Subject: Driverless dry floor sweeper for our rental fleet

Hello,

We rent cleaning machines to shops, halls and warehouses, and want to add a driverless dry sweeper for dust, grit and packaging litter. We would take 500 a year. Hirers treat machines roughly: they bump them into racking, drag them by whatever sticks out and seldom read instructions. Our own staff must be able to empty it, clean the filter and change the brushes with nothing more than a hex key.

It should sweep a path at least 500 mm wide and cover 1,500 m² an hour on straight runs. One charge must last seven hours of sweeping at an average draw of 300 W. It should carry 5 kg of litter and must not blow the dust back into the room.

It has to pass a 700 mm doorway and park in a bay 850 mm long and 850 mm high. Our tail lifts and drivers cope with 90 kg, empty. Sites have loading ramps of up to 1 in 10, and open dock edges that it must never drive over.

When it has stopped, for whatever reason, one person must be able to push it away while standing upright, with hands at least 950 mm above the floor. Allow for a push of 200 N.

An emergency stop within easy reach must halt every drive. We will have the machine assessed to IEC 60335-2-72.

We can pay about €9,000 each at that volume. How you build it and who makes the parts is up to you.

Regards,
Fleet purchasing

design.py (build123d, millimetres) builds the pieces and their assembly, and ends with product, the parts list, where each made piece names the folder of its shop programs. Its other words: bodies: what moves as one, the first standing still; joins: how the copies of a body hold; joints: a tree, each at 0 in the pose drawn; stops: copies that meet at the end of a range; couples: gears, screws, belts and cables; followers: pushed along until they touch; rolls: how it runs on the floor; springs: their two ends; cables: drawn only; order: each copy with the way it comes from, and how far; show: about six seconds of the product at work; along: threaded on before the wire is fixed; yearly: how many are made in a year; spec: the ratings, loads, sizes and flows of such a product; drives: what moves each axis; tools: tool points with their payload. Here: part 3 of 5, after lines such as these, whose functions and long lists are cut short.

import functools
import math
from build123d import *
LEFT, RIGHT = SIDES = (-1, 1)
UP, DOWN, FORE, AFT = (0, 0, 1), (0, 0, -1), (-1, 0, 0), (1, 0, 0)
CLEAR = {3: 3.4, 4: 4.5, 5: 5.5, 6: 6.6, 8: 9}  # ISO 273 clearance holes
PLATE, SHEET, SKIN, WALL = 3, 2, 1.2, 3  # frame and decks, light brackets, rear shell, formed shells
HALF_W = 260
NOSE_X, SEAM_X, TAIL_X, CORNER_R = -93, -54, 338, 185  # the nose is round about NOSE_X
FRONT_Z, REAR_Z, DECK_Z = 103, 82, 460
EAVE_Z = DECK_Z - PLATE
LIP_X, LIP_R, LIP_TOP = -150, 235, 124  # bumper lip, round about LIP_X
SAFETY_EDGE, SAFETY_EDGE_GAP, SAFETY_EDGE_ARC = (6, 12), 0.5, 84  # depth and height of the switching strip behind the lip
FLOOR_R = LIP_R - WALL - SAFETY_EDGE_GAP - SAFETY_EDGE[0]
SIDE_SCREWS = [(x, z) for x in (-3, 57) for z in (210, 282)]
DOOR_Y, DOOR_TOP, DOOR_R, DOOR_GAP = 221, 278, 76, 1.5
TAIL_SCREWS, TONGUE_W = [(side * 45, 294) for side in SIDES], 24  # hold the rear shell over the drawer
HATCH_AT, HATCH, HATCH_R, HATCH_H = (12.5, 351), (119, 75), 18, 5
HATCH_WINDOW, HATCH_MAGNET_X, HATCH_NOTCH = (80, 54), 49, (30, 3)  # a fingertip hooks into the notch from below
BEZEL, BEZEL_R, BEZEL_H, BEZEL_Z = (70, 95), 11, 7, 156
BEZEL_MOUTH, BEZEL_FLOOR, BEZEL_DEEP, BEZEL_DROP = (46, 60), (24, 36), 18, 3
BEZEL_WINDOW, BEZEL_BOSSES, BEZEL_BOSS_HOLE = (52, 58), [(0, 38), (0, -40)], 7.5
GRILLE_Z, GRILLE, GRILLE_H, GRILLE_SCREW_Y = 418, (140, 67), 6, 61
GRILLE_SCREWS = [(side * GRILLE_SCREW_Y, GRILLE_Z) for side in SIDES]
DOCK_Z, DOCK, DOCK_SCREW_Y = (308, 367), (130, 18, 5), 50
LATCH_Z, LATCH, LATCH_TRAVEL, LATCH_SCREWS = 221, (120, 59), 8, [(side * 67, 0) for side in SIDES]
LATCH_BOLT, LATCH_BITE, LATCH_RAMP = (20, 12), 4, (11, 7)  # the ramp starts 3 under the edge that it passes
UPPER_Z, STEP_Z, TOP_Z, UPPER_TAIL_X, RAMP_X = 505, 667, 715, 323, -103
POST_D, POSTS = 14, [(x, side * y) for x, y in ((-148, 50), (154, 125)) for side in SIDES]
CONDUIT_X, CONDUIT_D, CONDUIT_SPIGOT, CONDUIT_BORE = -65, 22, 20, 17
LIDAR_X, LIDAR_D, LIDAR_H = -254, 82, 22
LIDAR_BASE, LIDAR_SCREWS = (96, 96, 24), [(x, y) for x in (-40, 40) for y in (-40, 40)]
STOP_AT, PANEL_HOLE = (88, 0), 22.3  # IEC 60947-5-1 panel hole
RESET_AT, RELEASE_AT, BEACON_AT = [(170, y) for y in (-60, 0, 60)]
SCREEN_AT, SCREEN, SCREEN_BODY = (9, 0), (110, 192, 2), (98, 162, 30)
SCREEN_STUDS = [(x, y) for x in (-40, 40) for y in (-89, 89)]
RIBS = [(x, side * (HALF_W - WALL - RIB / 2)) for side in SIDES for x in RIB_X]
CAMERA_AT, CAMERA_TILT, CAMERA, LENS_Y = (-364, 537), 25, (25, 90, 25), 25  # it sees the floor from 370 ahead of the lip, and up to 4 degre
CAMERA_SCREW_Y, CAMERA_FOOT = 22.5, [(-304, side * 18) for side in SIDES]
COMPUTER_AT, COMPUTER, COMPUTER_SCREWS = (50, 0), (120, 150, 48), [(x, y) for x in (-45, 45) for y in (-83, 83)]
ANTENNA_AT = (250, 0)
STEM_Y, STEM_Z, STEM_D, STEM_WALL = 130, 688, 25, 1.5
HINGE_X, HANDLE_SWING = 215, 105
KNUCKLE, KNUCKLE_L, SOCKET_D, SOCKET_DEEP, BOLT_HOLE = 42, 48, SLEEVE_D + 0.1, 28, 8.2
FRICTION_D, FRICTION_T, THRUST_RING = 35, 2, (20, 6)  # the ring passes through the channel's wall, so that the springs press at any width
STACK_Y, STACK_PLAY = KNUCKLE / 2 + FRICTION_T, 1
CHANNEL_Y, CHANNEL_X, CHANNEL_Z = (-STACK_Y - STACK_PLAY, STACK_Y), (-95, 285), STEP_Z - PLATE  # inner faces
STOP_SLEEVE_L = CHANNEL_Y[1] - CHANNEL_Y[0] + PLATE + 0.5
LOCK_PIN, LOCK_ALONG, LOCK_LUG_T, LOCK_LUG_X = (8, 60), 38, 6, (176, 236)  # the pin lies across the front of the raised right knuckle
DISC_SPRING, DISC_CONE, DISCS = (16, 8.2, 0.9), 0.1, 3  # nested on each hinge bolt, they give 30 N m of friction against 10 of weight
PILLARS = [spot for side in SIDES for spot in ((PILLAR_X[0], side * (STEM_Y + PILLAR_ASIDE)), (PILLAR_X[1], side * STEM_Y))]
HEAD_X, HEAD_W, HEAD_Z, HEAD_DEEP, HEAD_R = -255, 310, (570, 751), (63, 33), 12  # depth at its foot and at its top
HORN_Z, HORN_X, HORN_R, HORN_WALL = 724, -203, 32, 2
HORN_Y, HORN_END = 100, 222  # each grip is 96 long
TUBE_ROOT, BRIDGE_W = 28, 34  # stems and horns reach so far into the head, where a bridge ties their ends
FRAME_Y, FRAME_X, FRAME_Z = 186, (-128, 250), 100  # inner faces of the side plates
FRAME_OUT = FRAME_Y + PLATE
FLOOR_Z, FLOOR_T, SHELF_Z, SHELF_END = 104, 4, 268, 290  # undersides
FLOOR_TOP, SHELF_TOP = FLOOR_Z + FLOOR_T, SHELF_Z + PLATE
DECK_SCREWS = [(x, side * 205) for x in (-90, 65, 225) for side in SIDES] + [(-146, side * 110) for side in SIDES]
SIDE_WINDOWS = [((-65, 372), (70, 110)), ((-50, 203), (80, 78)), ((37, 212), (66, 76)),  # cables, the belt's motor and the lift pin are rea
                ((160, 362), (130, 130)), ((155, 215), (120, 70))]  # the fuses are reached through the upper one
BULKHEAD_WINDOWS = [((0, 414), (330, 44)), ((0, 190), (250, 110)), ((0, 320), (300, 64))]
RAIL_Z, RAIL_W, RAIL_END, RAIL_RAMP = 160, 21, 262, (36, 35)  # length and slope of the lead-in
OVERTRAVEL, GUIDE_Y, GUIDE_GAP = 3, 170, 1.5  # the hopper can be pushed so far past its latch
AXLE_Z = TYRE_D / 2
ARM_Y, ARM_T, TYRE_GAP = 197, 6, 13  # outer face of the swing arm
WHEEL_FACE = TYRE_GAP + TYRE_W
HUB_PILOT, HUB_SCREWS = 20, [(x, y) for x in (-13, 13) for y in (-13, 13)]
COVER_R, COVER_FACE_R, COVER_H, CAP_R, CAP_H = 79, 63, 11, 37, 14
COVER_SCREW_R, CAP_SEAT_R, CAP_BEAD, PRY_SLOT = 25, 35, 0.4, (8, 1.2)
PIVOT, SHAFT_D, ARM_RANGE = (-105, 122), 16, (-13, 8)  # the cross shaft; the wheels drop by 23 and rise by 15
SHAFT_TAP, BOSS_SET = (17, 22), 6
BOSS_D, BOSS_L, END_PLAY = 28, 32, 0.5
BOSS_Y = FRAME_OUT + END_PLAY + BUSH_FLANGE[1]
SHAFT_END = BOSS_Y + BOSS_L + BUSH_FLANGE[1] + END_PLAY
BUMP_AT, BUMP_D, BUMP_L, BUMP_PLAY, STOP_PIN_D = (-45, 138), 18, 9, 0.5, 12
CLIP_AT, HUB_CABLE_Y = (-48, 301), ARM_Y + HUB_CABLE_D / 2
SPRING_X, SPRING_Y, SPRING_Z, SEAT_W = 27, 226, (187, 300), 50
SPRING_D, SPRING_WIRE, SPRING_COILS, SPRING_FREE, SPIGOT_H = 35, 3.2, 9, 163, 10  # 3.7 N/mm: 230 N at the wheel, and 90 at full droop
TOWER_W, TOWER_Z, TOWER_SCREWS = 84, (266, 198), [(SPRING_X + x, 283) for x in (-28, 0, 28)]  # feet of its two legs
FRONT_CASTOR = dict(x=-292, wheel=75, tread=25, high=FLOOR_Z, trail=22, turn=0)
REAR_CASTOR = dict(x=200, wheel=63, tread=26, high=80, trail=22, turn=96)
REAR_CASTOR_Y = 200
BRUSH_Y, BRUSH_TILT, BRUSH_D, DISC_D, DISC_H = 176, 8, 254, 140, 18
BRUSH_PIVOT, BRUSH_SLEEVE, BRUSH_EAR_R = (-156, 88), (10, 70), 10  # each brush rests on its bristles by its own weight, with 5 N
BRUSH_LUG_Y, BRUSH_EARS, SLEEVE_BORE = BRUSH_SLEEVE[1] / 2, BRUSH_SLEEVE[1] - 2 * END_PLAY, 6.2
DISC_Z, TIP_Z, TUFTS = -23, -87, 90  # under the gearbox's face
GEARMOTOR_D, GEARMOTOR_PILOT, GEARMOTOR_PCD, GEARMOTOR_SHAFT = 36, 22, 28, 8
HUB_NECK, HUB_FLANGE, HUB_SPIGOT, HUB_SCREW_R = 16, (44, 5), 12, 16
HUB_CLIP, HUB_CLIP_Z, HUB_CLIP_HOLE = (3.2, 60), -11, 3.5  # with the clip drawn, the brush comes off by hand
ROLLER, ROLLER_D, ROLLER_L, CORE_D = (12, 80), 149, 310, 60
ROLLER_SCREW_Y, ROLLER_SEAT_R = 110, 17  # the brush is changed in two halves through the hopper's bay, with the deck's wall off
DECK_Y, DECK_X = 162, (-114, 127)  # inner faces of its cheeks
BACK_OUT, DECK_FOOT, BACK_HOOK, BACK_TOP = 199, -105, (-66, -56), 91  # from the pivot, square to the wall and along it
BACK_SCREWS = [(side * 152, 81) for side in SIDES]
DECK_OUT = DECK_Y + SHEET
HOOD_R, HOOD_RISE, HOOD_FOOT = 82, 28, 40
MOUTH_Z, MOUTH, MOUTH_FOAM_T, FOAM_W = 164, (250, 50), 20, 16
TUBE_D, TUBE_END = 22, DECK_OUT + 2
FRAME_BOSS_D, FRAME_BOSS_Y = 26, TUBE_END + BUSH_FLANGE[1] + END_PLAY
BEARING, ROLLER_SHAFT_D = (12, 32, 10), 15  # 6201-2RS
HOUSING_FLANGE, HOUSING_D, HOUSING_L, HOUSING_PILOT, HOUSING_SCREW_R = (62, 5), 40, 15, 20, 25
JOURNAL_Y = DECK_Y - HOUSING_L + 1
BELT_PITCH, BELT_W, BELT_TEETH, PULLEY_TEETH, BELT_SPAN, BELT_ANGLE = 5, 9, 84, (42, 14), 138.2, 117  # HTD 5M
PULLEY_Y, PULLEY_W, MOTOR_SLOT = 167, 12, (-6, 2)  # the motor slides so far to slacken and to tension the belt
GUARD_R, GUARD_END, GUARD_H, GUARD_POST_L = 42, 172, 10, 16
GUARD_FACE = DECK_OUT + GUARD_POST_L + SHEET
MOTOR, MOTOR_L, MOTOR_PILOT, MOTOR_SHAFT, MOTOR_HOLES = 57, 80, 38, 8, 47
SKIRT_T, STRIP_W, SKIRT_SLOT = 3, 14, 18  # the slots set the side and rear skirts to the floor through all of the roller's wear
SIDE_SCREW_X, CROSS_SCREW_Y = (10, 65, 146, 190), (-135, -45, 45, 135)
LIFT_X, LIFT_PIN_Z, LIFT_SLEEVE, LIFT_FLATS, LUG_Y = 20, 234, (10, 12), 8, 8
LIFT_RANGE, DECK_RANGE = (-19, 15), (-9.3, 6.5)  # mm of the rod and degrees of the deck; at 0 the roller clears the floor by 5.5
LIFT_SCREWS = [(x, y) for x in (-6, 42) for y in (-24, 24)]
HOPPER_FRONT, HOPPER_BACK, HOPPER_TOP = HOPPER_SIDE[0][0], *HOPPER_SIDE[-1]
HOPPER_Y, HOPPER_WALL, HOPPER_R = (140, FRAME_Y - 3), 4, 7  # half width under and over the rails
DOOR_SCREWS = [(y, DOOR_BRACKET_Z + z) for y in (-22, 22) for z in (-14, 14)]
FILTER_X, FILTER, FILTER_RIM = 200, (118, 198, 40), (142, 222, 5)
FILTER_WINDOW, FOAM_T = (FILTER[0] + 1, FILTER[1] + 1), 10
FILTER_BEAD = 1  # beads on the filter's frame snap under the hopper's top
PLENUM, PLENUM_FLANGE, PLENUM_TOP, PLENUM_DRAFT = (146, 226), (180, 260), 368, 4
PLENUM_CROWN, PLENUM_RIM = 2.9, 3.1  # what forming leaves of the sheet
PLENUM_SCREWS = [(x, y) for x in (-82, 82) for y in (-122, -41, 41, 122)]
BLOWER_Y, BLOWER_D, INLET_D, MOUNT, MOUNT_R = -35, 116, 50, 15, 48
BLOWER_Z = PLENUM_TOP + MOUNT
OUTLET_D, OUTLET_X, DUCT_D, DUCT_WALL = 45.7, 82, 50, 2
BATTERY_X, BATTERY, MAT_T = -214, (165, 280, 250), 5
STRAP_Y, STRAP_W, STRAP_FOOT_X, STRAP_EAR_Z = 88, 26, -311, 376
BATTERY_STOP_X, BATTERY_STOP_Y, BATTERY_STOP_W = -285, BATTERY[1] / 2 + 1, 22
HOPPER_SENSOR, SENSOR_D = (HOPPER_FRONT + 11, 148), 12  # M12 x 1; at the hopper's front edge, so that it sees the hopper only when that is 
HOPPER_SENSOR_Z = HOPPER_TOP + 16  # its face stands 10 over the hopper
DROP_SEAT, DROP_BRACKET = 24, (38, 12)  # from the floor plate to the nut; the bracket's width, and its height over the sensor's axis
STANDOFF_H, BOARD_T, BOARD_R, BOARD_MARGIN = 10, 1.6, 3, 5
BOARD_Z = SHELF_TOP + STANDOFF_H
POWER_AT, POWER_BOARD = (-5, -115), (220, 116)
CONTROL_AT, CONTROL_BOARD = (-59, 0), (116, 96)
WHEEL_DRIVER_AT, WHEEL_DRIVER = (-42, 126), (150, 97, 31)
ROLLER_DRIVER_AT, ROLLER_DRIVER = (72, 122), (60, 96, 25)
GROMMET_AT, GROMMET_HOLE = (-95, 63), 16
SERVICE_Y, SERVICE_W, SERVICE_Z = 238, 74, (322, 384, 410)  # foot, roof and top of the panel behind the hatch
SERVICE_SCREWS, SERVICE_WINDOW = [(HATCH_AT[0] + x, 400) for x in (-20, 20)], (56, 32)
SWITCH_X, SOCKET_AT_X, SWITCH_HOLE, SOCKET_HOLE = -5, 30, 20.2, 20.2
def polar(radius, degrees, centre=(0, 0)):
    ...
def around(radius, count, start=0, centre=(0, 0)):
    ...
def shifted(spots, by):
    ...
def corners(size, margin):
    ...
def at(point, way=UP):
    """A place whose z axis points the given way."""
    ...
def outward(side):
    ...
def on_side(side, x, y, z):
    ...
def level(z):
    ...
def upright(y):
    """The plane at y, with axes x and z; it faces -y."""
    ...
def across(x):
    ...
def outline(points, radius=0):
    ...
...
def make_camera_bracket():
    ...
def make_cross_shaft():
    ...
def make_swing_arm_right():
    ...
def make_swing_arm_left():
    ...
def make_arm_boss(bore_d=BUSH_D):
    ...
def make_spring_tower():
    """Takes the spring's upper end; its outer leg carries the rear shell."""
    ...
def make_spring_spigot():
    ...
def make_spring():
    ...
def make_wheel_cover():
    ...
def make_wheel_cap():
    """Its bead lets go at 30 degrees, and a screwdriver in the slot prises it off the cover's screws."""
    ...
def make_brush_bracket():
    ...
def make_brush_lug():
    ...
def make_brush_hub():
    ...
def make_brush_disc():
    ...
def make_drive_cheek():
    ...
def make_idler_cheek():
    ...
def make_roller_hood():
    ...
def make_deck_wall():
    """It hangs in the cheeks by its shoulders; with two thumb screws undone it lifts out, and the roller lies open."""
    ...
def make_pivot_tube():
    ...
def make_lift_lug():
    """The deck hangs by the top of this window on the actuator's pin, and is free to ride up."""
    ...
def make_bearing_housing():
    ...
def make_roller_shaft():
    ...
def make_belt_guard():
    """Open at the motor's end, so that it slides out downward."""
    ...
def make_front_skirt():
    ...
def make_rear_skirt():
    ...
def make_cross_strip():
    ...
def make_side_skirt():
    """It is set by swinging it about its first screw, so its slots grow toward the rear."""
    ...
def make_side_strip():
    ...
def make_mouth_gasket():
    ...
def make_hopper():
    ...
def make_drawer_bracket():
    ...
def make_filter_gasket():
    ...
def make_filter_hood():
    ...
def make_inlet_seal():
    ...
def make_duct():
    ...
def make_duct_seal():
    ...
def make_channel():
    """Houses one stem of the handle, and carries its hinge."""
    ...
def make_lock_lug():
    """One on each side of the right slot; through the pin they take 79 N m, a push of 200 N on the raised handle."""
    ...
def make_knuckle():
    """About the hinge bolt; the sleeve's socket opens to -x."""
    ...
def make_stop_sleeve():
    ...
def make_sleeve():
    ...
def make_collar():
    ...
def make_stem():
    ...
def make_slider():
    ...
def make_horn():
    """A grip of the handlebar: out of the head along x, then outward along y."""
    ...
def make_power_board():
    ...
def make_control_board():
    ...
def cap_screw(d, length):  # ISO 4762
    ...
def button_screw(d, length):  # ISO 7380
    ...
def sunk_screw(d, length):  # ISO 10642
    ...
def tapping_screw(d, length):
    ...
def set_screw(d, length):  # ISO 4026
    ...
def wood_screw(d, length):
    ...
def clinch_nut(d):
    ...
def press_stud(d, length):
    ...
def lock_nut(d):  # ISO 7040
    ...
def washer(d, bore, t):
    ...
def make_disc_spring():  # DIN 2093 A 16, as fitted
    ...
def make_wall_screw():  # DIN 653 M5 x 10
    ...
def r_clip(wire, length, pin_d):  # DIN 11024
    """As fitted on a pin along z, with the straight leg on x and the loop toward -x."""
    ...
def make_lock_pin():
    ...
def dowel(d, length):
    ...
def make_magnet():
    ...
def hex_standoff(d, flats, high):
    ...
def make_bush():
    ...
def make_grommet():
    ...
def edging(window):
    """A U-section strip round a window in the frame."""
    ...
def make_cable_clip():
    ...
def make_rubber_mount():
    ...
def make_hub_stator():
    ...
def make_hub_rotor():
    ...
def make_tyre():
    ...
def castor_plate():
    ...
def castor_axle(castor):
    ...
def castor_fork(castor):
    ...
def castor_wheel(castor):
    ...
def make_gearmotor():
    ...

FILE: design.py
def make_gearmotor_shaft():
    with BuildPart() as shaft:
        rod(GEARMOTOR_SHAFT - 0.02, -7, 20)
        chamfer(shaft.edges().group_by(Axis.Z)[-1], 0.4)
        drill(Plane.XZ, [(0, -HUB_CLIP_Z)], HUB_CLIP_HOLE)
    return shaft.part


def flatted_shaft(d, z0, z1, flat):
    with BuildPart() as shaft:
        rod(d - 0.02, z0, z1)
        chamfer(shaft.edges().group_by(Axis.Z)[-1], 0.4)
        cut(across(d / 2) * span((-d, d), (z1 - flat, z1)), 1)
    return shaft.part


def tuft(root, tip, way, thick, wide):
    """A bundle of bristles that flares from root to tip; thick and wide hold both ends' sizes."""
    axis = Vector(tip) - Vector(root)
    base = Plane(root, x_dir=way, z_dir=Vector(way).cross(axis))
    base = base.shift_origin(base.from_local_coords((-wide[0] / 2, 0, 0))).offset(-thick[0] / 2)
    low, high = ((w0 - w1) / 2 for w0, w1 in (wide, thick)), (sum(sizes) / 2 for sizes in (wide, thick))
    return Solid.make_wedge(wide[0], axis.length, thick[0], *low, *high, base)


def bristle_tip(root, tip, angle):
    """Of a side brush's tuft at this angle, between these (radius, z); where it would reach under the floor, the floor bends it up."""
    length, (c, s) = math.dist(root, tip), polar(1, BRUSH_TILT)
    dip, rise = math.atan2(root[1] - tip[1], tip[0] - root[0]), s * math.cos(math.radians(angle))
    drop = brush_at(LEFT).position.Z + root[0] * rise + root[1] * c - 2.5
    lying = math.acos(-drop / length / math.hypot(rise, c)) - math.atan2(c, rise)
    r, z = polar(length, -math.degrees(min(dip, lying)), root)
    return *polar(r, angle), z


def make_side_bristles():
    top, foot, r = DISC_Z - 3, DISC_Z - DISC_H - 1, DISC_D / 2 - 3.6
    with BuildPart() as brush:
        turn([(HUB_SPIGOT / 2, top), (r - 10, top), (r, top - 7), (r, foot), (44, foot), (36, top - 3), (HUB_SPIGOT / 2, top - 3)])
        drill(level(top), around(HUB_SCREW_R, 3, 60), CLEAR[4])
        rows = ((r - 6.5, BRUSH_D / 2 - 2, TIP_Z + 3.5, 0), (r - 15, BRUSH_D / 2 - 18, TIP_Z + 1, 0.5))
        add([tuft((*polar(root, a), foot + 2.5), bristle_tip((root, foot + 2.5), (tip, z), a), (*polar(1, a + 90), 0), (3, 5), (0.055 * root, 0.06 * tip))
             for root, tip, z, shift in rows for a in (360 * (k + shift) / TUFTS for k in range(TUFTS))])
    return brush.part


def make_roller_brush():
    """One half shell, on the side of +x."""
    count, rows, twist, half = 24, (-60, 0, 60), 30, ROLLER_L / 2
    with BuildPart() as roller:
        rod(CORE_D, -half, half)
        Hole(ROLLER_SHAFT_D / 2)
        split(bisect_by=across(0.5))
        for side in SIDES:
            drill(level(side * half), [(0, 0)], HOUSING_D + 3, half - JOURNAL_Y + 3)  # the bearing housings reach in here
            with Locations(at((CORE_D / 2, 0, side * ROLLER_SCREW_Y), AFT)):
                CounterBoreHole(CLEAR[5] / 2, 5, CORE_D / 2 - ROLLER_SEAT_R)
        places = [ROLLER_L * (k + 0.5) / count - half for k in range(count)]
        spots = [(row + twist * (abs(z) / half - 0.5), z) for row in rows for z in places if row or abs(abs(z) - ROLLER_SCREW_Y) > 8]
        add([tuft((*polar(CORE_D / 2 - 2, a), z), (*polar(ROLLER_D / 2, a), z), UP, (5, 8), (6, 11.5)) for a, z in spots])
    return roller.part


def bearing_ring(inner):
    bore, outside, width = BEARING
    return washer(18.4, bore, width) if inner else washer(outside, 18.6, width)


def make_roller_motor():
    with BuildPart() as motor:
        extrude(panel((MOTOR, MOTOR), 5), -10)
        rod(MOTOR - 1, -MOTOR_L, -10)
        rod(MOTOR_PILOT, 0, 1.6)
        drill(Plane.XY, corners((MOTOR_HOLES, MOTOR_HOLES), 0), 4, 10)
        drill(Plane.XY, [(0, 0)], MOTOR_SHAFT + 0.2, 20)
    return motor.part


def pitch_radius(teeth):
    return teeth * BELT_PITCH / math.tau


BELT_R = [pitch_radius(n) for n in PULLEY_TEETH]
BELT_LEAN = math.asin((BELT_R[0] - BELT_R[1]) / BELT_SPAN)
BELT_RUN = BELT_SPAN * math.cos(BELT_LEAN)


def belt_point(s, out):
    """The point s along the belt's pitch line from the top of the large pulley, and so far outside that line."""
    lean, wrap = math.degrees(BELT_LEAN), BELT_R[1] * (math.pi - 2 * BELT_LEAN)
    if s < BELT_RUN:
        return polar(s, -lean, polar(BELT_R[0] + out, 90 - lean))
    if s < BELT_RUN + wrap:
        return polar(BELT_R[1] + out, 90 - lean - math.degrees((s - BELT_RUN) / BELT_R[1]), (BELT_SPAN, 0))
    if s < 2 * BELT_RUN + wrap:
        return polar(s - BELT_RUN - wrap, 180 + lean, polar(BELT_R[1] + out, lean - 90, (BELT_SPAN, 0)))
    return polar(BELT_R[0] + out, lean - 90 - math.degrees((s - 2 * BELT_RUN - wrap) / BELT_R[0]))


def make_belt():
    tooth = [(-1.5, -0.6), (-0.7, -2.3), (0.7, -2.3), (1.5, -0.6)]
    wrap = BELT_R[1] * (math.pi - 2 * BELT_LEAN)
    back = [belt_point(s, 1.2) for s in (0, BELT_RUN, BELT_RUN + wrap, 2 * BELT_RUN + wrap)]
    with BuildPart() as belt:
        with BuildSketch():
            with BuildLine():
                Line(back[0], back[1])
                ThreePointArc(back[1], (BELT_SPAN + BELT_R[1] + 1.2, 0), back[2])
                Line(back[2], back[3])
                ThreePointArc(back[3], (-BELT_R[0] - 1.2, 0), back[0])
            make_face()
            add(outline([belt_point((k + 0.5) * BELT_PITCH + u, out) for k in range(BELT_TEETH) for u, out in tooth]), mode=Mode.SUBTRACT)
        extrude(amount=BELT_W / 2, both=True)
    return belt.part


def pulley(which, bore):
    """With x toward the motor and the grooves in mesh with the belt; the set screw lies along x."""
    teeth, r, rim = PULLEY_TEETH[which], BELT_R[which] - 0.6, PULLEY_W / 2 - 1
    phase = 90 - math.degrees(BELT_LEAN) - 360 / teeth * (0.5 - which * BELT_RUN / BELT_PITCH)
    with BuildPart() as part:
        rod(2 * r, -rim, rim)
        rod(3.6, -rim, rim, around(r - 0.5, teeth, phase), Mode.SUBTRACT)
        for side in SIDES:
            rod(2 * r + 5, side * rim, side * PULLEY_W / 2)
        Hole(bore / 2)
        drill(across(r), [(0, 0)], 4, r - 1)
    return part.part


def make_lift_actuator():
    with BuildPart() as actuator:
        extrude(span((-12, 48), (-30, 30), 5), 4)
        extrude(span((-12, 48), (-17, 17), 8), 34)
        rod(22, 34, 112)
        rod(28, 34, 90, [(30, 0)])
        rod(18, -PLATE, 0)
        drill(Plane.XY, [(0, 0)], 10.2, 100)
        drill(Plane.XY, LIFT_SCREWS, CLEAR[4])
    return actuator.part


def make_lift_rod():
    with BuildPart() as part:
        rod(10, -7, SHELF_TOP - LIFT_PIN_Z + 100 - LIFT_RANGE[1])
        for side in SIDES:
            cut(Plane.YZ * span((side * LIFT_FLATS / 2, side * LIFT_FLATS), (-7, 7)), LIFT_FLATS)
        drill(Plane.XZ, [(0, 0)], 6.1)
    return part.part


# ---------------------------------------------------------------- bought: air path, sensors and electrics

def make_filter():
    with BuildPart() as cartridge:
        extrude(panel(FILTER_RIM, 10), FILTER_RIM[2])
        chamfer(cartridge.edges().group_by(Axis.Z)[-1], 3)  # runs in under the gasket
        extrude(panel(FILTER, 8), -FILTER[2])
        for side in SIDES:
            x, z = side * FILTER[0] / 2, -HOPPER_WALL
            extrude(Plane.XZ * outline([(x, z + FILTER_BEAD / 2), (x + side * FILTER_BEAD, z - FILTER_BEAD / 2), (x, z - 5 * FILTER_BEAD)]), 20, both=True)
        with BuildSketch(level(FILTER_RIM[2])) as pleats:
            with GridLocations(0, 9, 1, 20):
                Rectangle(FILTER[0] - 12, 5)
        cut(pleats.sketch, -FILTER[2], both=False)
    return cartridge.part


def make_blower():
    outlet = Plane((0, -BLOWER_Y, GRILLE_Z - BLOWER_Z), z_dir=AFT)
    with BuildPart() as blower:
        turn([(0, 0), (BLOWER_D / 2, 0), (BLOWER_D / 2, 4), (40, 4), (40, 12), (BLOWER_D / 2, 16), (BLOWER_D / 2, 58), (32, 60), (30, 69), (0, 69)])
        with Locations(outlet):
            Cylinder(OUTLET_D / 2, OUTLET_X, align=(Align.CENTER, Align.CENTER, Align.MIN))
            Cylinder(OUTLET_D / 2 - 2, OUTLET_X, align=(Align.CENTER, Align.CENTER, Align.MIN), mode=Mode.SUBTRACT)
        rod(BLOWER_D - 5, 18, 56, mode=Mode.SUBTRACT)
        rod(INLET_D - 4, 0, 18, mode=Mode.SUBTRACT)
        rod(8.2, 56, 66, mode=Mode.SUBTRACT)
        rod(4, -5, 0, around(MOUNT_R, 3, 90))  # studs
    return blower.part


def make_impeller():
    with BuildPart() as impeller:
        rod(88, 42, 44)
        rod(8, 44, 66)
        with BuildSketch(level(22)):
            with PolarLocations(32, 9):
                Rectangle(23, 1.5, rotation=35)
        extrude(amount=20)
    return impeller.part


def make_battery():
    with BuildPart() as battery:
        extrude(panel(BATTERY, 6), BATTERY[2])
        fillet(battery.edges().group_by(Axis.Z)[-1], 4)
        rod(20, BATTERY[2], BATTERY[2] + 12, [(20, side * 40) for side in SIDES])  # shrouded terminals
    return battery.part


def finned_box(size, screws):
    with BuildPart() as box:
        extrude(panel(size, 2), 4)
        extrude(panel((size[0], size[1] - 22), 2), size[2])
        with BuildSketch(level(size[2])) as grooves:
            with GridLocations(0, 7, 1, int((size[1] - 30) / 7)):
                Rectangle(size[0] - 30, 3.5)
        cut(grooves.sketch, 4)
        drill(Plane.XY, screws, CLEAR[4])
    return box.part


def make_computer():
    return finned_box((COMPUTER[0], COMPUTER[1] + 26, COMPUTER[2]), COMPUTER_SCREWS)

def make_lidar():
    with BuildPart() as lidar:
        extrude(panel(LIDAR_BASE, 6), -LIDAR_BASE[2])
        rod(LIDAR_D, 0, PLATE + LIDAR_H)
        chamfer(lidar.edges().group_by(Axis.Z)[-1], 0.8)
        drill(Plane.XY, LIDAR_SCREWS, 3, 8)
    return lidar.part


def make_camera():
    with BuildPart() as camera:
        extrude(Plane.YZ * panel(CAMERA[1:], 10), -CAMERA[0])
        drill(across(-CAMERA[0]), [(side * LENS_Y, 0) for side in SIDES], 11, 1)
        drill(Plane.YZ, [(side * CAMERA_SCREW_Y, 0) for side in SIDES], 3, 6)
    return camera.part


def make_screen():
    with BuildPart() as screen:
        extrude(panel(SCREEN, 6), SCREEN[2])
        cut(level(SCREEN[2]) * panel((86, 154), 1), 0.3)
        extrude(panel(SCREEN_BODY, 4), -SCREEN_BODY[2])
        rod(4, -9, 0, SCREEN_STUDS)
    return screen.part


def make_safety_edge():
    deep, high = SAFETY_EDGE
    section = [(0, 0), (deep, 0), (deep, high), (-4, high), (-4, FLOOR_T), (0, FLOOR_T)]
    with BuildPart() as edge:
        revolve(Rot(0, 0, 180 - SAFETY_EDGE_ARC / 2) * (Plane.XZ * outline(shifted(section, (FLOOR_R, 0)))), Axis.Z, SAFETY_EDGE_ARC)
    return edge.part


def make_side_sensor():
    with BuildPart() as sensor:
        extrude(panel((24, 36), 3), -10)
        drill(Plane.XY, [(0, side * 6) for side in SIDES], 7, 1)
    return sensor.part


def make_barrel_sensor():
    with BuildPart() as sensor:
        rod(SENSOR_D, -6, 36)
        chamfer(sensor.edges().group_by(Axis.Z)[0], 0.6)
        rod(8, 36, 44)
    return sensor.part


def make_dock_contact():
    with BuildPart() as contact:
        extrude(panel(DOCK, 3), DOCK[2])
        rod(10, -9, 0)
        rod(4, -7, 0, [(side * DOCK_SCREW_Y, 0) for side in SIDES])  # studs
    return contact.part


def make_nut():  # ISO 4032 M4
    with BuildPart() as nut:
        with BuildSketch():
            RegularPolygon(3.5, 6, major_radius=False)
        extrude(amount=3.2)
        Hole(2)
    return nut.part


def panel_body(thread, collar, high, deep, bore):
    with BuildPart() as body:
        rod(collar, 0, high)
        chamfer(body.edges().group_by(Axis.Z)[-1], 1)
        rod(thread, -13, 0)
        rod(thread - 3, -deep, -13)
        rod(bore, -8, high, mode=Mode.SUBTRACT)
    return body.part


def make_beacon():
    with BuildPart() as beacon:
        turn([(0, -44), (9.5, -44), (9.5, -13), (11, -13), (11, 0), (14.5, 0), (14.5, 12), (0, 12)])
        fillet(beacon.edges().group_by(Axis.Z)[-1], 3)
    return beacon.part


def ring_nut(thread, high=5):
    with BuildPart() as nut:
        with BuildSketch():
            RegularPolygon(thread / 2 + 3, 6, major_radius=False)
        extrude(amount=high)
        Hole(thread / 2)
    return nut.part


def make_stop_head():
    with BuildPart() as head:
        turn([(0, -4), (8, -4), (8, 16), (17, 17), (20, 20), (20, 30), (0, 30)])
        fillet(head.edges().group_by(Axis.Z)[-1], 4)
    return head.part


def make_latch():
    """A slam latch in a finger pull; z points out of the drawer and y up."""
    high, face = LATCH[1] / 2, 6
    with BuildPart() as latch:
        extrude(level(face) * panel(LATCH, 6), -26)
        extrude(level(-SKIN) * panel((LATCH[0] + 26, LATCH[1] + 6), 6), -5)
        cut(level(face) * panel((96, 28), 5, (0, -4)), 22)
        with BuildSketch(Plane.YZ):
            with BuildLine():
                Polyline((high, face), (2, face), (9, face + 9))
                RadiusArc((9, face + 9), (high, face), 34)
            make_face()
        extrude(amount=50, both=True)
        cut(level(-SKIN - 0.1) * span((-LATCH_BOLT[0] / 2 - 0.1, LATCH_BOLT[0] / 2 + 0.1), (20 - LATCH_TRAVEL, high + 4)), -LATCH_BOLT[1] - 0.2, both=False)
        drill(level(-SKIN), LATCH_SCREWS, 4, 5)
    return latch.part


def make_latch_bolt():
    top, face, nose = DOOR_TOP + LATCH_BITE - LATCH_Z, -SKIN - 0.2, -SKIN - 0.2 - LATCH_BOLT[1]
    with BuildPart() as bolt:
        extrude(Plane.YZ * outline([(20, face), (top, face), (top, nose + LATCH_RAMP[0]), (top - LATCH_RAMP[1], nose), (20, nose)]), LATCH_BOLT[0] / 2, both=True)
    return bolt.part


# ---------------------------------------------------------------- assembly

def flat_at(spots, z, way=UP):
    return [at((x, y, z), way) for x, y in spots]


def wall_at(spots, y, way=1):
    """Places on both sides, left first; they face outward, or inward for way = -1."""
    return [at((x, side * y, z), outward(side * way)) for side in SIDES for x, z in spots]


def tail_at(spots, x, way=AFT):
    return [at((x, y, z), way) for y, z in spots]


def local(place, spots, z, way=UP):
    return [place * spot for spot in flat_at(spots, z, way)]


def wheel_at(side):
    return on_side(side, 0, ARM_Y, AXLE_Z)


def castor_at(castor, y, swivelled=True):
    return Location((castor["x"], y, castor["high"]), (0, 0, castor["turn"] * swivelled))


def castor_wheel_at(castor, y):
    x, z = castor_axle(castor)
    return castor_at(castor, y) * at((x, 0, z), outward(RIGHT))


def belt_at(along, y):
    """On the line from the roller to its motor: x points to the motor, z along +y."""
    x, z = polar(along, BELT_ANGLE, ROLLER)
    u, w = polar(1, BELT_ANGLE)
    return Plane((x, y, z), x_dir=(u, 0, w), z_dir=outward(RIGHT)).location


def rotor_at(y):
    """The roller motor's shaft, turned by three teeth so that a key reaches the pulley's screw."""
    return belt_at(BELT_SPAN, y) * Rot(0, 0, 3 * 360 / PULLEY_TEETH[1])


def housing_at(side):
    return Plane((ROLLER[0], side * DECK_Y, ROLLER[1]), x_dir=UP, z_dir=outward(-side)).location


def in_channels(spots, y, way):
    """Places in both channels, left first, at y from their stems; both face the same way."""
    return [at((x, side * STEM_Y + y, z), outward(way)) for side in SIDES for x, z in spots]


def bridge_at(side):
    return Plane((HEAD_X - TUBE_ROOT + SHEET, side * STEM_Y, STEM_Z), x_dir=(0, side * (HORN_Y - STEM_Y), HORN_Z - STEM_Z), z_dir=AFT).location


def stem_at(side, x):
    """Along a stem of the handle: z points aft, x to the middle of the robot."""
    return Plane((x, side * STEM_Y, STEM_Z), x_dir=outward(-side), z_dir=AFT).location


CASTORS = [(FRONT_CASTOR, 0), (REAR_CASTOR, -REAR_CASTOR_Y), (REAR_CASTOR, REAR_CASTOR_Y)]
PULLEY_MID = PULLEY_Y + PULLEY_W / 2
STOP_PLACE, RESET_PLACE, RELEASE_PLACE, BEACON_PLACE = (Pos(*spot, TOP_Z) for spot in (STOP_AT, RESET_AT, RELEASE_AT, BEACON_AT))
SWITCH_PLACE, SOCKET_PLACE = (on_side(LEFT, x, SERVICE_Y, HATCH_AT[1]) for x in (SWITCH_X, SOCKET_AT_X))
HATCH_PLACE, LATCH_PLACE = on_side(LEFT, HATCH_AT[0], HALF_W, HATCH_AT[1]), at((TAIL_X, 0, LATCH_Z), AFT)
GRILLE_PLACE = at((TAIL_X, 0, GRILLE_Z), AFT)
DOCK_STUDS = [(side * DOCK_SCREW_Y, z) for side in SIDES for z in DOCK_Z]
FLAP_X, SKIRT_STACK = ROLLER[0] - HOOD_R - SHEET, SKIRT_T + SHEET
FRONT_SCREWS, CHEEK_SCREWS = shifted(CROSS_SCREWS, (0, FRONT_ROW)), [leaned(x, SKIRT_ROW) for x in SIDE_SCREW_X]
BACK_ROW, LOCK_PLACE = on_wall(BACK_OUT, SKIRT_ROW).location, on_side(RIGHT, LOCK_AT[0], STEM_Y + CHANNEL_Y[1] + LOCK_LUG_T, LOCK_AT[1])
SENSOR_PLACES = DROP_PLACES + flat_at(TAIL_SENSORS, REAR_CASTOR["high"] + 5)
HANDLE_BOLTS = [(HINGE_X, STEM_Z), HANDLE_STOP]
HAND = {LEFT: "left", RIGHT: "right"}
ARM, SIDE_PLATE, OUTRIGGER, UPPER_SHELL = ({side: f"{HAND[side].capitalize()} {piece}-1" for side in SIDES} for piece in ("swing arm", "side plate", "outrigger", "upper shell"))
CHEEK = {LEFT: "Idler cheek-1", RIGHT: "Drive cheek-1"}


def side_nuts(side, n):
    """n: the number of this side's copies."""
    def wall(spots, y, way):
        return [at((x, side * y, z), outward(side * way)) for x, z in spots]

    return [
        (SIDE_PLATE[side], 4, flat_at(DECK_SCREWS[n - 1 : -2 : 2], EAVE_Z - PLATE, DOWN)),
        (OUTRIGGER[side], 4, [(-plane.offset(-WALL - PLATE)).location for plane in seam_screws(side)]),
        (f"Castor pad-{n}", 6, flat_at(castor_holes(*CASTORS[n]), REAR_CASTOR["high"] + FLOOR_T)),
        (f"Spring tower-{n}", 6, wall(TOWER_SCREWS, FRAME_OUT + PLATE, 1)),
        (f"Spring tower-{n}", 5, flat_at([(SPRING_X, side * SPRING_Y)], SPRING_Z[1] + PLATE)),
        (f"Spring tower-{n}", 4, wall(SIDE_SCREWS, HALF_W - SKIN - PLATE, -1)),
        (CHEEK[side], 4, wall(CHEEK_SCREWS, DECK_Y, -1)),
    ]


CLINCH_NUTS = [  # the sheet, the thread and the places
    ("Floor plate-1", 6, flat_at(castor_holes(FRONT_CASTOR), FLOOR_TOP)),
    ("Floor plate-1", 5, flat_at(STRAP_FEET, FLOOR_Z, DOWN)),
    ("Bulkhead-1", 5, tail_at(STRAP_EARS, FRAME_X[0] + PLATE)),
    ("Bulkhead-1", 4, flat_at(DECK_SCREWS[-2:], EAVE_Z - PLATE, DOWN)),
    ("Shelf-1", 4, flat_at(SHELF_NUTS, SHELF_Z, DOWN)),
    ("Shelf-1", 4, tail_at(TAIL_SCREWS, TAIL_X - SKIN - PLATE, FORE)),
    (SIDE_PLATE[LEFT], 4, wall_at(SERVICE_SCREWS, FRAME_Y, -1)[:2]),
    ("Roller hood-1", 4, tail_at(FRONT_SCREWS, FLAP_X + SHEET)),
    ("Roller hood-1", 5, local(on_wall(BACK_OUT).location, BACK_SCREWS, -2 * SHEET, DOWN)),
    ("Deck wall-1", 4, local(BACK_ROW, CROSS_SCREWS, -SHEET, DOWN)),
    ("Drawer bracket-1", 4, tail_at(DOOR_SCREWS, HOPPER_BACK + SHEET)),
    *side_nuts(LEFT, 1),
    *side_nuts(RIGHT, 2),
]

if __name__ == "__main__":
    m3, m4, m4_long, m5, m6 = button_screw(3, 6), button_screw(4, 8), button_screw(4, 10), button_screw(5, 8), button_screw(6, 16)
    bush, rail, pad, boss, strap = make_bush(), make_rail(), make_castor_pad(), make_frame_boss(), make_battery_strap()
    arm_boss, tower, spigot, spring = make_arm_boss(), make_spring_tower(), make_spring_spigot(), make_spring()
    stator, rotor, tyre, cover, cap = make_hub_stator(), make_hub_rotor(), make_tyre(), make_wheel_cover(), make_wheel_cap()
    bracket, gearmotor, hub, disc, bristles = make_brush_bracket(), make_gearmotor(), make_brush_hub(), make_brush_disc(), make_side_bristles()
    housing, lug, mount, standoff = make_bearing_housing(), make_lift_lug(), make_rubber_mount(), hex_standoff(3, 5.5, STANDOFF_H)
    roller_brush, cross_strip, side_skirt, side_strip = make_roller_brush(), make_cross_strip(), make_side_skirt(), make_side_strip()
    post, pillar, rib, channel, bezel = make_post(), make_pillar(), make_shell_rib(), make_channel(), make_bezel()
    knuckle, sleeve, collar, stem, slider, horn = make_knuckle(), make_sleeve(), make_collar(), make_stem(), make_slider(), make_horn()
    barrel, side_sensor, contact, nut, handle_nut = make_barrel_sensor(), make_side_sensor(), make_dock_contact(), make_nut(), lock_nut(8)
    flip = Rot(180, 0, 0)
    assembly = Compound(children=[
        Pos(0, 0, FLOOR_Z) * make_floor_plate(),  # Floor plate-1
        Pos() * make_bulkhead(),  # Bulkhead-1
        Pos() * make_side_plate_left(),  # Left side plate-1
        Pos() * make_side_plate_right(),  # Right side plate-1
        Pos(0, 0, SHELF_Z) * make_shelf(),  # Shelf-1
        Pos() * make_outrigger_left(),  # Left outrigger-1
        Pos() * make_outrigger_right(),  # Right outrigger-1
        *[Pos(0, side * (FRAME_Y - RAIL_W / 2), RAIL_Z) * rail for side in SIDES],  # Rail
        *[Pos(0, 0, REAR_CASTOR["high"] + FLOOR_T * (side < 0)) * Rot(90 - 90 * side, 0, 0) * pad for side in SIDES],  # Castor pad
        *[upright(side * GUIDE_Y + PLATE / 2).location * make_hopper_guide() for side in SIDES],  # Hopper guide
        *[Plane((PIVOT[0], side * FRAME_BOSS_Y, PIVOT[1]), x_dir=DOWN, z_dir=outward(side)).location * boss for side in SIDES],  # Frame boss
        *[at((PIVOT[0], side * (FRAME_BOSS_Y + BOSS_SET), PIVOT[1] - SHAFT_D / 2 + 0.02 - 5), DOWN) * set_screw(5, 5) for side in SIDES],  # Shaft set screw
        *[p * make_stop_pin() for p in wall_at([BUMP_AT], FRAME_Y)],  # Stop pin
        *[upright(y).location * make_battery_stop() for y in (-BATTERY_STOP_Y, BATTERY_STOP_Y + PLATE)],  # Battery stop
        *[p * make_sensor_bracket() for p in DROP_PLACES],  # Sensor bracket
        *[upright(side * BRUSH_Y + y).location * Pos(BRUSH_PIVOT) * make_brush_lug() for side in SIDES for y in (-BRUSH_LUG_Y, BRUSH_LUG_Y + FLOOR_T)],  # Brush lug
        *[p * clinch_nut(4) for _, d, places in CLINCH_NUTS if d == 4 for p in places],  # Clinch nut M4
        *[p * clinch_nut(5) for _, d, places in CLINCH_NUTS if d == 5 for p in places],  # Clinch nut M5
        *[p * clinch_nut(6) for _, d, places in CLINCH_NUTS if d == 6 for p in places],  # Clinch nut M6
        tail_at([BULKHEAD_WINDOWS[0][0]], FRAME_X[0])[0] * edging(BULKHEAD_WINDOWS[0][1]),  # Bulkhead edging-1
        *[p * edging(SIDE_WINDOWS[0][1]) for p in wall_at([SIDE_WINDOWS[0][0]], FRAME_Y)],  # Side edging
        wall_at([HATCH_AT], FRAME_Y)[0] * edging(SERVICE_WINDOW),  # Service edging-1
        *[p * make_cable_clip() for p in wall_at([CLIP_AT], FRAME_OUT)],  # Cable clip
        on_side(RIGHT, PIVOT[0], 0, PIVOT[1]) * make_cross_shaft(),  # Cross shaft-1
        castor_at(*CASTORS[0], False) * castor_plate(),  # Front castor plate-1
        castor_at(*CASTORS[0]) * castor_fork(FRONT_CASTOR),  # Front castor fork-1
        castor_wheel_at(*CASTORS[0]) * castor_wheel(FRONT_CASTOR),  # Front castor wheel-1
        *[castor_at(*c, False) * castor_plate() for c in CASTORS[1:]],  # Rear castor plate
        *[castor_at(*c) * castor_fork(REAR_CASTOR) for c in CASTORS[1:]],  # Rear castor fork
        *[castor_wheel_at(*c) * castor_wheel(REAR_CASTOR) for c in CASTORS[1:]],  # Rear castor wheel
        *[p * button_screw(6, 10) for c, y in CASTORS for p in flat_at(castor_holes(c, y), c["high"] - 2.5, DOWN)],  # Castor screw

        Pos() * make_swing_arm_left(),  # Left swing arm-1
        Pos() * make_swing_arm_right(),  # Right swing arm-1
        *[p * arm_boss for p in wall_at([PIVOT], BOSS_Y)],  # Arm boss
        *[p * bush for p in wall_at([PIVOT], BOSS_Y, -1)],  # Inner bush
        *[p * bush for p in wall_at([PIVOT], BOSS_Y + BOSS_L)],  # Outer bush
        *[p * washer(24, 8.4, 2) for p in wall_at([PIVOT], SHAFT_END)],  # Shaft washer
        *[p * button_screw(8, 16) for p in wall_at([PIVOT], SHAFT_END + 2)],  # Shaft screw
        *[p * washer(BUMP_D, STOP_PIN_D + 0.1, BUMP_L) for p in wall_at([BUMP_AT], FRAME_OUT)],  # Bump stop
        *[Pos(SPRING_X, 0, 0) * Rot(0, 0, 90 - 90 * side) * tower for side in SIDES],  # Spring tower
        *[p * cap_screw(6, 12) for p in wall_at(TOWER_SCREWS, FRAME_Y, -1)],  # Tower screw
        *[Pos(SPRING_X, side * SPRING_Y, SPRING_Z[0]) * spring for side in SIDES],  # Spring
        *[at((SPRING_X, side * SPRING_Y, z), way) * spigot for side in SIDES for z, way in zip(SPRING_Z, (UP, DOWN))],  # Spring spigot
        *[at((SPRING_X, side * SPRING_Y, z), way) * Pos(0, 0, SPIGOT_H) * button_screw(5, 16) for side in SIDES for z, way in zip(SPRING_Z, (UP, DOWN))],  # Spigot screw
        *[wheel_at(side) * stator for side in SIDES],  # Hub stator
        *[wheel_at(side) * rotor for side in SIDES],  # Hub rotor
        *[wheel_at(side) * tyre for side in SIDES],  # Tyre
        *[wheel_at(side) * Pos(0, 0, z) * washer(35, 17, 10) for side in SIDES for z in (TYRE_GAP + 2, TYRE_GAP + 30)],  # Hub bearing
        *[p * cap_screw(6, 12) for p in wall_at(shifted(HUB_SCREWS, (0, AXLE_Z)), ARM_Y - ARM_T, -1)],  # Hub screw
        *[wheel_at(side) * Pos(0, 0, WHEEL_FACE) * cover for side in SIDES],  # Wheel cover
        *[p * button_screw(4, 20) for side in SIDES for p in local(wheel_at(side), around(COVER_SCREW_R, 3, 90), WHEEL_FACE + COVER_H)],  # Cover screw
        *[wheel_at(side) * Pos(0, 0, WHEEL_FACE + COVER_H) * cap for side in SIDES],  # Wheel cap

        *[Pos(0, side * BRUSH_Y, 0) * bracket for side in SIDES],  # Brush bracket
        *[p * washer(BRUSH_SLEEVE[0], SLEEVE_BORE, BRUSH_SLEEVE[1]) for p in wall_at([BRUSH_PIVOT], BRUSH_Y - BRUSH_LUG_Y)],  # Brush sleeve
        *[p * cap_screw(6, 90) for p in wall_at([BRUSH_PIVOT], BRUSH_Y + BRUSH_LUG_Y + FLOOR_T)],  # Brush bolt
        *[p * lock_nut(6) for p in wall_at([BRUSH_PIVOT], BRUSH_Y - BRUSH_LUG_Y - FLOOR_T, -1)],  # Brush nut
        *[brush_at(side) * flip * gearmotor for side in SIDES],  # Gearmotor
        *[brush_at(side) * flip * make_gearmotor_shaft() for side in SIDES],  # Gearmotor shaft
        *[p * button_screw(3, 8) for side in SIDES for p in local(brush_at(side), around(GEARMOTOR_PCD / 2, 4, 45), -PLATE, DOWN)],  # Gearmotor screw
        *[brush_at(side) * hub for side in SIDES],  # Brush hub
        *[brush_at(side) * Location((0, 0, HUB_CLIP_Z), (0, 0, -90)) * r_clip(*HUB_CLIP, HUB_NECK) for side in SIDES],  # Hub clip
        *[brush_at(side) * disc for side in SIDES],  # Brush disc
        *[brush_at(side) * bristles for side in SIDES],  # Side bristles
        *[p * m4_long for side in SIDES for p in local(brush_at(side), around(HUB_SCREW_R, 3, 60), DISC_Z - 6, DOWN)],  # Brush screw

        upright(DECK_OUT).location * make_drive_cheek(),  # Drive cheek-1
        upright(-DECK_Y).location * make_idler_cheek(),  # Idler cheek-1
        Pos() * make_roller_hood(),  # Roller hood-1
        on_wall(BACK_OUT - SHEET).location * make_deck_wall(),  # Deck wall-1
        *[p * make_wall_screw() for p in local(on_wall(BACK_OUT).location, BACK_SCREWS, 0)],  # Wall screw
        on_side(RIGHT, PIVOT[0], -TUBE_END, PIVOT[1]) * make_pivot_tube(),  # Pivot tube-1
        *[upright(side * (LUG_Y + PLATE / 2) + PLATE / 2).location * lug for side in SIDES],  # Lift lug
        *[p * bush for p in wall_at([PIVOT], TUBE_END)],  # Deck bush
        *[housing_at(side) * housing for side in SIDES],  # Bearing housing
        *[p * m4 for p in wall_at(HOUSING_SCREWS, DECK_OUT)],  # Housing screw
        *[p * bearing_ring(False) for p in wall_at([ROLLER], JOURNAL_Y)],  # Bearing outer ring
        *[p * bearing_ring(True) for p in wall_at([ROLLER], JOURNAL_Y)],  # Bearing inner ring
        belt_at(0, 0) * make_roller_shaft(),  # Roller shaft-1
        *[belt_at(0, 0) * Rot(0, 0, angle) * roller_brush for angle in (0, 180)],  # Roller brush
        *[belt_at(0, 0) * Rot(0, 0, angle) * at((ROLLER_SEAT_R, 0, side * ROLLER_SCREW_Y), AFT) * cap_screw(5, 16) for angle in (0, 180) for side in SIDES],  # Roller screw
        belt_at(0, PULLEY_MID) * pulley(0, BEARING[0]),  # Roller pulley-1
        belt_at(BEARING[0] / 2 - 1 + 20, PULLEY_MID) * at((0, 0, 0), AFT) * set_screw(4, 20),  # Roller pulley screw-1
        belt_at(BELT_SPAN, DECK_Y) * make_roller_motor(),  # Roller motor-1
        rotor_at(DECK_Y) * flatted_shaft(MOTOR_SHAFT, -20, PULLEY_Y + PULLEY_W - DECK_Y, PULLEY_W),  # Roller motor shaft-1
        *[p * hex_standoff(4, 7, GUARD_POST_L) for p in local(belt_at(0, DECK_OUT), GUARD_SCREWS, 0)],  # Guard post
        rotor_at(PULLEY_MID) * pulley(1, MOTOR_SHAFT),  # Motor pulley-1
        rotor_at(PULLEY_MID) * at((MOTOR_SHAFT / 2 - 1 + 5, 0, 0), AFT) * set_screw(4, 5),  # Motor pulley screw-1
        belt_at(0, PULLEY_MID) * make_belt(),  # Belt-1
        belt_at(0, GUARD_FACE - GUARD_H) * make_belt_guard(),  # Belt guard-1
        *[p * m4 for p in local(belt_at(0, GUARD_FACE), GUARD_SCREWS, 0)],  # Guard screw
        across(FLAP_X - SKIRT_T).location * Pos(0, FRONT_ROW) * make_front_skirt(),  # Front skirt-1
        BACK_ROW * make_rear_skirt(),  # Rear skirt-1
        *[p * cross_strip for p in (across(FLAP_X - SKIRT_STACK).location * Pos(0, FRONT_ROW), BACK_ROW * Pos(0, 0, SKIRT_T))],  # Cross strip
        *[on_cheek(y) * side_skirt for y in (-DECK_OUT, DECK_OUT + SKIRT_T)],  # Side skirt
        *[on_cheek(y) * side_strip for y in (-DECK_OUT - SKIRT_T, DECK_OUT + SKIRT_STACK)],  # Side strip
        *[p * m4_long for p in wall_at(CHEEK_SCREWS, DECK_OUT + SKIRT_STACK) + tail_at(FRONT_SCREWS, FLAP_X - SKIRT_STACK, FORE) + local(BACK_ROW, CROSS_SCREWS, SKIRT_STACK)],  # Skirt screw
        on_wall(BACK_OUT, MOUTH_Z - PIVOT[1]).location * make_mouth_gasket(),  # Mouth gasket-1
        Pos(LIFT_X, 0, SHELF_TOP) * make_lift_actuator(),  # Lift actuator-1
        Pos(LIFT_X, 0, LIFT_PIN_Z) * make_lift_rod(),  # Lift rod-1
        *[p * washer(LIFT_SLEEVE[0], SLEEVE_BORE, LIFT_SLEEVE[1]) for p in wall_at([(LIFT_X, LIFT_PIN_Z)], LIFT_FLATS / 2)],  # Lift sleeve
        on_side(LEFT, LIFT_X, LIFT_FLATS / 2 + LIFT_SLEEVE[1], LIFT_PIN_Z) * cap_screw(6, 40),  # Lift pin-1
        on_side(RIGHT, LIFT_X, LIFT_FLATS / 2 + LIFT_SLEEVE[1], LIFT_PIN_Z) * lock_nut(6),  # Lift nut-1
        *[p * m4_long for p in flat_at(shifted(LIFT_SCREWS, (LIFT_X, 0)), SHELF_TOP + 4)],  # Actuator screw

        Pos() * make_hopper(),  # Hopper-1
        Pos(FILTER_X, 0, HOPPER_TOP) * make_filter(),  # Filter-1
        Pos() * make_drawer_face(),  # Drawer face-1
        Pos() * make_drawer_bracket(),  # Drawer bracket-1
        *[p * washer(12, 4.3, 1) for p in tail_at(DOOR_SCREWS, HOPPER_BACK - HOPPER_WALL, FORE)],  # Drawer washer
        *[p * m4_long for p in tail_at(DOOR_SCREWS, HOPPER_BACK - HOPPER_WALL - 1, FORE)],  # Drawer screw
        LATCH_PLACE * make_latch(),  # Latch-1
        LATCH_PLACE * make_latch_bolt(),  # Latch bolt-1
        *[p * button_screw(4, 6) for p in local(LATCH_PLACE, LATCH_SCREWS, 0)],  # Latch screw
        Pos(FILTER_X, 0, SHELF_Z - FOAM_T) * make_filter_gasket(),  # Filter gasket-1
        Pos(FILTER_X, 0, SHELF_TOP) * make_filter_hood(),  # Filter hood-1
        *[p * m4_long for p in flat_at(shifted(PLENUM_SCREWS, (FILTER_X, 0)), SHELF_TOP + PLENUM_RIM)],  # Hood screw
        *[p * mount for p in flat_at(MOUNTS, PLENUM_TOP)],  # Rubber mount
        *[p * m4 for p in flat_at(MOUNTS, PLENUM_TOP - PLENUM_CROWN, DOWN)],  # Mount screw
        Pos(*BLOWER_AT, BLOWER_Z) * make_blower(),  # Blower-1
        Pos(*BLOWER_AT, BLOWER_Z) * make_impeller(),  # Impeller-1
        Pos(*BLOWER_AT, PLENUM_TOP) * make_inlet_seal(),  # Inlet seal-1
        at((TAIL_X - SKIN, 0, GRILLE_Z), FORE) * make_duct_seal(),  # Duct seal-1
        at((FILTER_X + OUTLET_X - 18, 0, GRILLE_Z), AFT) * make_duct(),  # Duct-1

        Pos(BATTERY_X, 0, FLOOR_TOP) * make_battery_mat(),  # Battery mat-1
        Pos(BATTERY_X, 0, FLOOR_TOP + MAT_T) * make_battery(),  # Battery-1
        *[Pos(0, side * STRAP_Y, 0) * strap for side in SIDES],  # Battery strap
        *[p * m5 for p in flat_at(STRAP_FEET, FLOOR_TOP + SHEET)],  # Strap foot screw
        *[p * m5 for p in tail_at(STRAP_EARS, FRAME_X[0] - SHEET, FORE)],  # Strap ear screw
        *[p * barrel for p in SENSOR_PLACES],  # Drop sensor
        Pos(*HOPPER_SENSOR, HOPPER_SENSOR_Z) * barrel,  # Hopper sensor-1
        *[p * ring_nut(SENSOR_D, 6) for p in [p * Pos(0, 0, DROP_SEAT) for p in DROP_PLACES] + flat_at(TAIL_SENSORS, REAR_CASTOR["high"] + FLOOR_T) + flat_at([HOPPER_SENSOR], SHELF_TOP)],  # Sensor nut
        Pos(LIP_X, 0, FLOOR_Z) * make_safety_edge(),  # Safety edge-1
        Pos(*GROMMET_AT, SHELF_Z) * make_grommet(),  # Grommet-1
        *[p * standoff for p in flat_at(STANDOFFS, SHELF_TOP)],  # Standoff
        Pos(*POWER_AT, BOARD_Z) * make_power_board(),  # Power board-1
        Pos(*CONTROL_AT, BOARD_Z) * make_control_board(),  # Control board-1
        *[p * m3 for p in flat_at(STANDOFFS, BOARD_Z + BOARD_T)],  # Board screw

        Pos(*WHEEL_DRIVER_AT, SHELF_TOP) * finned_box(WHEEL_DRIVER, corners(WHEEL_DRIVER, 5)),  # Wheel driver-1
        Pos(*ROLLER_DRIVER_AT, SHELF_TOP) * finned_box(ROLLER_DRIVER, corners(ROLLER_DRIVER, 5)),  # Roller driver-1
        *[p * m4_long for p in flat_at(DRIVER_SCREWS, SHELF_TOP + 4)],  # Driver screw
        Pos() * make_service_panel(),  # Service panel-1
        *[on_side(LEFT, x, FRAME_OUT + SHEET, z) * m4 for x, z in SERVICE_SCREWS],  # Service screw
        SWITCH_PLACE * panel_body(20, 25, 5, 28, 8),  # Main switch-1
        SOCKET_PLACE * panel_body(20, 24, 8, 22, 16),  # Charge socket-1
        SWITCH_PLACE * Pos(0, 0, -SHEET - 5) * ring_nut(20),  # Switch nut-1
        SOCKET_PLACE * Pos(0, 0, -SHEET - 5) * ring_nut(20),  # Socket nut-1

        Pos() * make_front_shell(),  # Front shell-1
        *[p.location * m4_long for side in SIDES for p in seam_screws(side)],  # Seam screw
        *[bezel_plane(side).location * bezel for side in SIDES],  # Bezel
        *[p * washer(12, 3.2, 1) for side in SIDES for p in local(bezel_plane(side).location, BEZEL_BOSSES, -WALL, DOWN)],  # Bezel washer
        *[p * tapping_screw(2.9, 8) for side in SIDES for p in local(bezel_plane(side).location, BEZEL_BOSSES, -WALL - 1, DOWN)],  # Bezel screw
        *[bezel_plane(side).location * Pos(0, -BEZEL_DROP, BEZEL_H - BEZEL_DEEP - SHEET) * side_sensor for side in SIDES],  # Side sensor
        Pos() * make_rear_shell(),  # Rear shell-1
        *[p * m4 for p in wall_at(SIDE_SCREWS, HALF_W)],  # Side screw
        *[p * m4 for p in tail_at(TAIL_SCREWS, TAIL_X)],  # Tail screw
        HATCH_PLACE * make_hatch(),  # Hatch-1
        *[HATCH_PLACE * Pos(side * HATCH_MAGNET_X, 0) * make_magnet() for side in SIDES],  # Hatch magnet
        GRILLE_PLACE * make_grille(),  # Grille-1
        *[p * button_screw(4, 12) for p in tail_at(GRILLE_SCREWS, TAIL_X + GRILLE_H)],  # Grille screw
        *[p * nut for p in tail_at(GRILLE_SCREWS, TAIL_X - SKIN, FORE)],  # Grille nut
        *[p * contact for p in tail_at([(0, z) for z in DOCK_Z], TAIL_X)],  # Dock contact
        *[p * nut for p in tail_at(DOCK_STUDS, TAIL_X - SKIN, FORE)],  # Dock nut

        Pos(0, 0, EAVE_Z) * make_middle_deck(),  # Middle deck-1
        *[p * sunk_screw(4, 10) for p in flat_at(DECK_SCREWS, DECK_Z)],  # Deck screw
        Pos(LIDAR_X, 0, EAVE_Z) * make_lidar(),  # Lidar-1
        *[p * sunk_screw(3, 8) for p in flat_at(shifted(LIDAR_SCREWS, (LIDAR_X, 0)), DECK_Z)],  # Lidar screw
        *[p * post for p in flat_at(POSTS, DECK_Z)],  # Post
        *[p * cap_screw(6, 12) for p in flat_at(POSTS, EAVE_Z, DOWN) + flat_at(POSTS, UPPER_Z + PLATE)],  # Post screw
        Pos(CONDUIT_X, 0, DECK_Z) * make_conduit(),  # Conduit-1
        Pos(0, 0, UPPER_Z) * make_upper_plate(),  # Upper plate-1
        *[p * press_stud(4, 12) for p in flat_at(UPPER_STUDS, UPPER_Z)],  # Upper stud
        *[p * press_stud(6, 12) for p in flat_at(PILLARS[1::2], UPPER_Z)],  # Pillar stud
        *[p * pillar for p in flat_at(PILLARS, UPPER_Z + PLATE)],  # Pillar
        *[p * button_screw(6, 12) for p in flat_at(PILLARS[::2], UPPER_Z, DOWN) + flat_at(PILLARS[1::2], CHANNEL_Z)],  # Pillar screw
        *[p * m6 for p in flat_at(PILLARS[::2], STEP_Z)],  # Step screw
        Pos(*COMPUTER_AT, UPPER_Z + PLATE) * make_computer(),  # Computer-1
        *[p * nut for p in flat_at(shifted(COMPUTER_SCREWS, COMPUTER_AT), UPPER_Z + PLATE + 4)],  # Computer nut
        Pos(*ANTENNA_AT, UPPER_Z + PLATE + 7) * dowel(46, 14),  # Antenna-1
        Pos() * make_camera_bracket(),  # Camera bracket-1
        *[p * nut for p in flat_at(CAMERA_FOOT, UPPER_Z + PLATE + SHEET)],  # Camera foot nut
        CAMERA_PLACE * make_camera(),  # Camera-1
        *[CAMERA_PLACE * p * m3 for p in tail_at([(side * CAMERA_SCREW_Y, 0) for side in SIDES], SHEET)],  # Camera screw
        Pos() * make_camera_bezel(),  # Camera bezel-1
        Pos() * make_upper_shell_left(),  # Left upper shell-1
        Pos() * make_upper_shell_right(),  # Right upper shell-1
        *[p * rib for p in flat_at(RIBS, UPPER_Z + PLATE)],  # Shell rib
        *[p * make_nose_block() for p in BLOCKS[::2]],  # Nose block
        *[p * make_shell_block() for p in BLOCKS[1::2]],  # Shell block
        *[p * tapping_screw(4.2, 16) for p in flat_at(RIBS, UPPER_Z, DOWN)],  # Rib screw
        *[p * wood_screw(4, 16) for p in flat_at(RIBS[1::2], TOP_Z)],  # Top screw
        *[p * tapping_screw(4.2, 16) for p in flat_at(RIBS[::2], TOP_Z) + [p * Pos(0, 0, PLATE) for p in BLOCKS[::2]]],  # Rim screw
        *[p * Pos(0, 0, PLATE) * tapping_screw(4.2, 16) for p in BLOCKS[1::2]],  # Corner screw
        Pos() * make_top_deck(),  # Top deck-1
        Pos() * make_recess_liner(),  # Recess liner-1
        *[Pos(0, side * STEM_Y, 0) * channel for side in SIDES],  # Channel
        *[upright(STEM_Y + y).location * make_lock_lug() for y in (CHANNEL_Y[0], CHANNEL_Y[1] + LOCK_LUG_T)],  # Lock lug
        LOCK_PLACE * make_lock_pin(),  # Lock pin-1
        STOP_PLACE * panel_body(22, 29.5, 11, 46, 16.2),  # Stop button-1
        STOP_PLACE * make_stop_head(),  # Stop button head-1
        STOP_PLACE * Pos(0, 0, -PLATE - 5) * ring_nut(22),  # Stop button nut-1
        RESET_PLACE * panel_body(22, 28, 3, 40, 20),  # Reset button-1
        RESET_PLACE * dowel(19.8, 8),  # Reset button head-1
        RESET_PLACE * Pos(0, 0, -PLATE - 5) * ring_nut(22),  # Reset button nut-1
        RELEASE_PLACE * panel_body(22, 28, 3, 40, 20),  # Release button-1
        RELEASE_PLACE * dowel(19.8, 8),  # Release button head-1
        RELEASE_PLACE * Pos(0, 0, -PLATE - 5) * ring_nut(22),  # Release button nut-1
        BEACON_PLACE * make_beacon(),  # Beacon-1
        BEACON_PLACE * Pos(0, 0, -PLATE - 5) * ring_nut(22),  # Beacon nut-1
        Pos(*SCREEN_AT, TOP_Z) * make_screen(),  # Screen-1
        *[p * nut for p in flat_at(shifted(SCREEN_STUDS, SCREEN_AT), TOP_Z - PLATE, DOWN)],  # Screen nut

        *[Pos(HINGE_X, side * STEM_Y, STEM_Z) * knuckle for side in SIDES],  # Knuckle
        *[on_side(hand, HINGE_X, hand * side * STEM_Y + KNUCKLE / 2, STEM_Z) * washer(FRICTION_D, 8.4, FRICTION_T) for side in SIDES for hand in SIDES],  # Friction washer
        *[p * washer(THRUST_RING[0], 8.4, THRUST_RING[1]) for p in in_channels(HANDLE_BOLTS[:1], -STACK_Y, LEFT)],  # Thrust ring
        *[p * make_stop_sleeve() for p in in_channels([HANDLE_STOP], STACK_Y, LEFT)],  # Stop sleeve
        *[p * cap_screw(8, 70) for p in in_channels(HANDLE_BOLTS, STACK_Y + PLATE, RIGHT)],  # Handle bolt
        *[p * Pos(0, 0, k * DISC_SPRING[2]) * make_disc_spring() for p in in_channels(HANDLE_BOLTS[:1], -STACK_Y - THRUST_RING[1], LEFT) for k in range(DISCS)],  # Disc spring
        *[p * Pos(0, 0, stack) * handle_nut for p, stack in zip(in_channels(HANDLE_BOLTS, STACK_Y, LEFT), 2 * (2 * STACK_Y + THRUST_RING[1] + DISCS * DISC_SPRING[2] + DISC_CONE, STOP_SLEEVE_L))],  # Handle nut
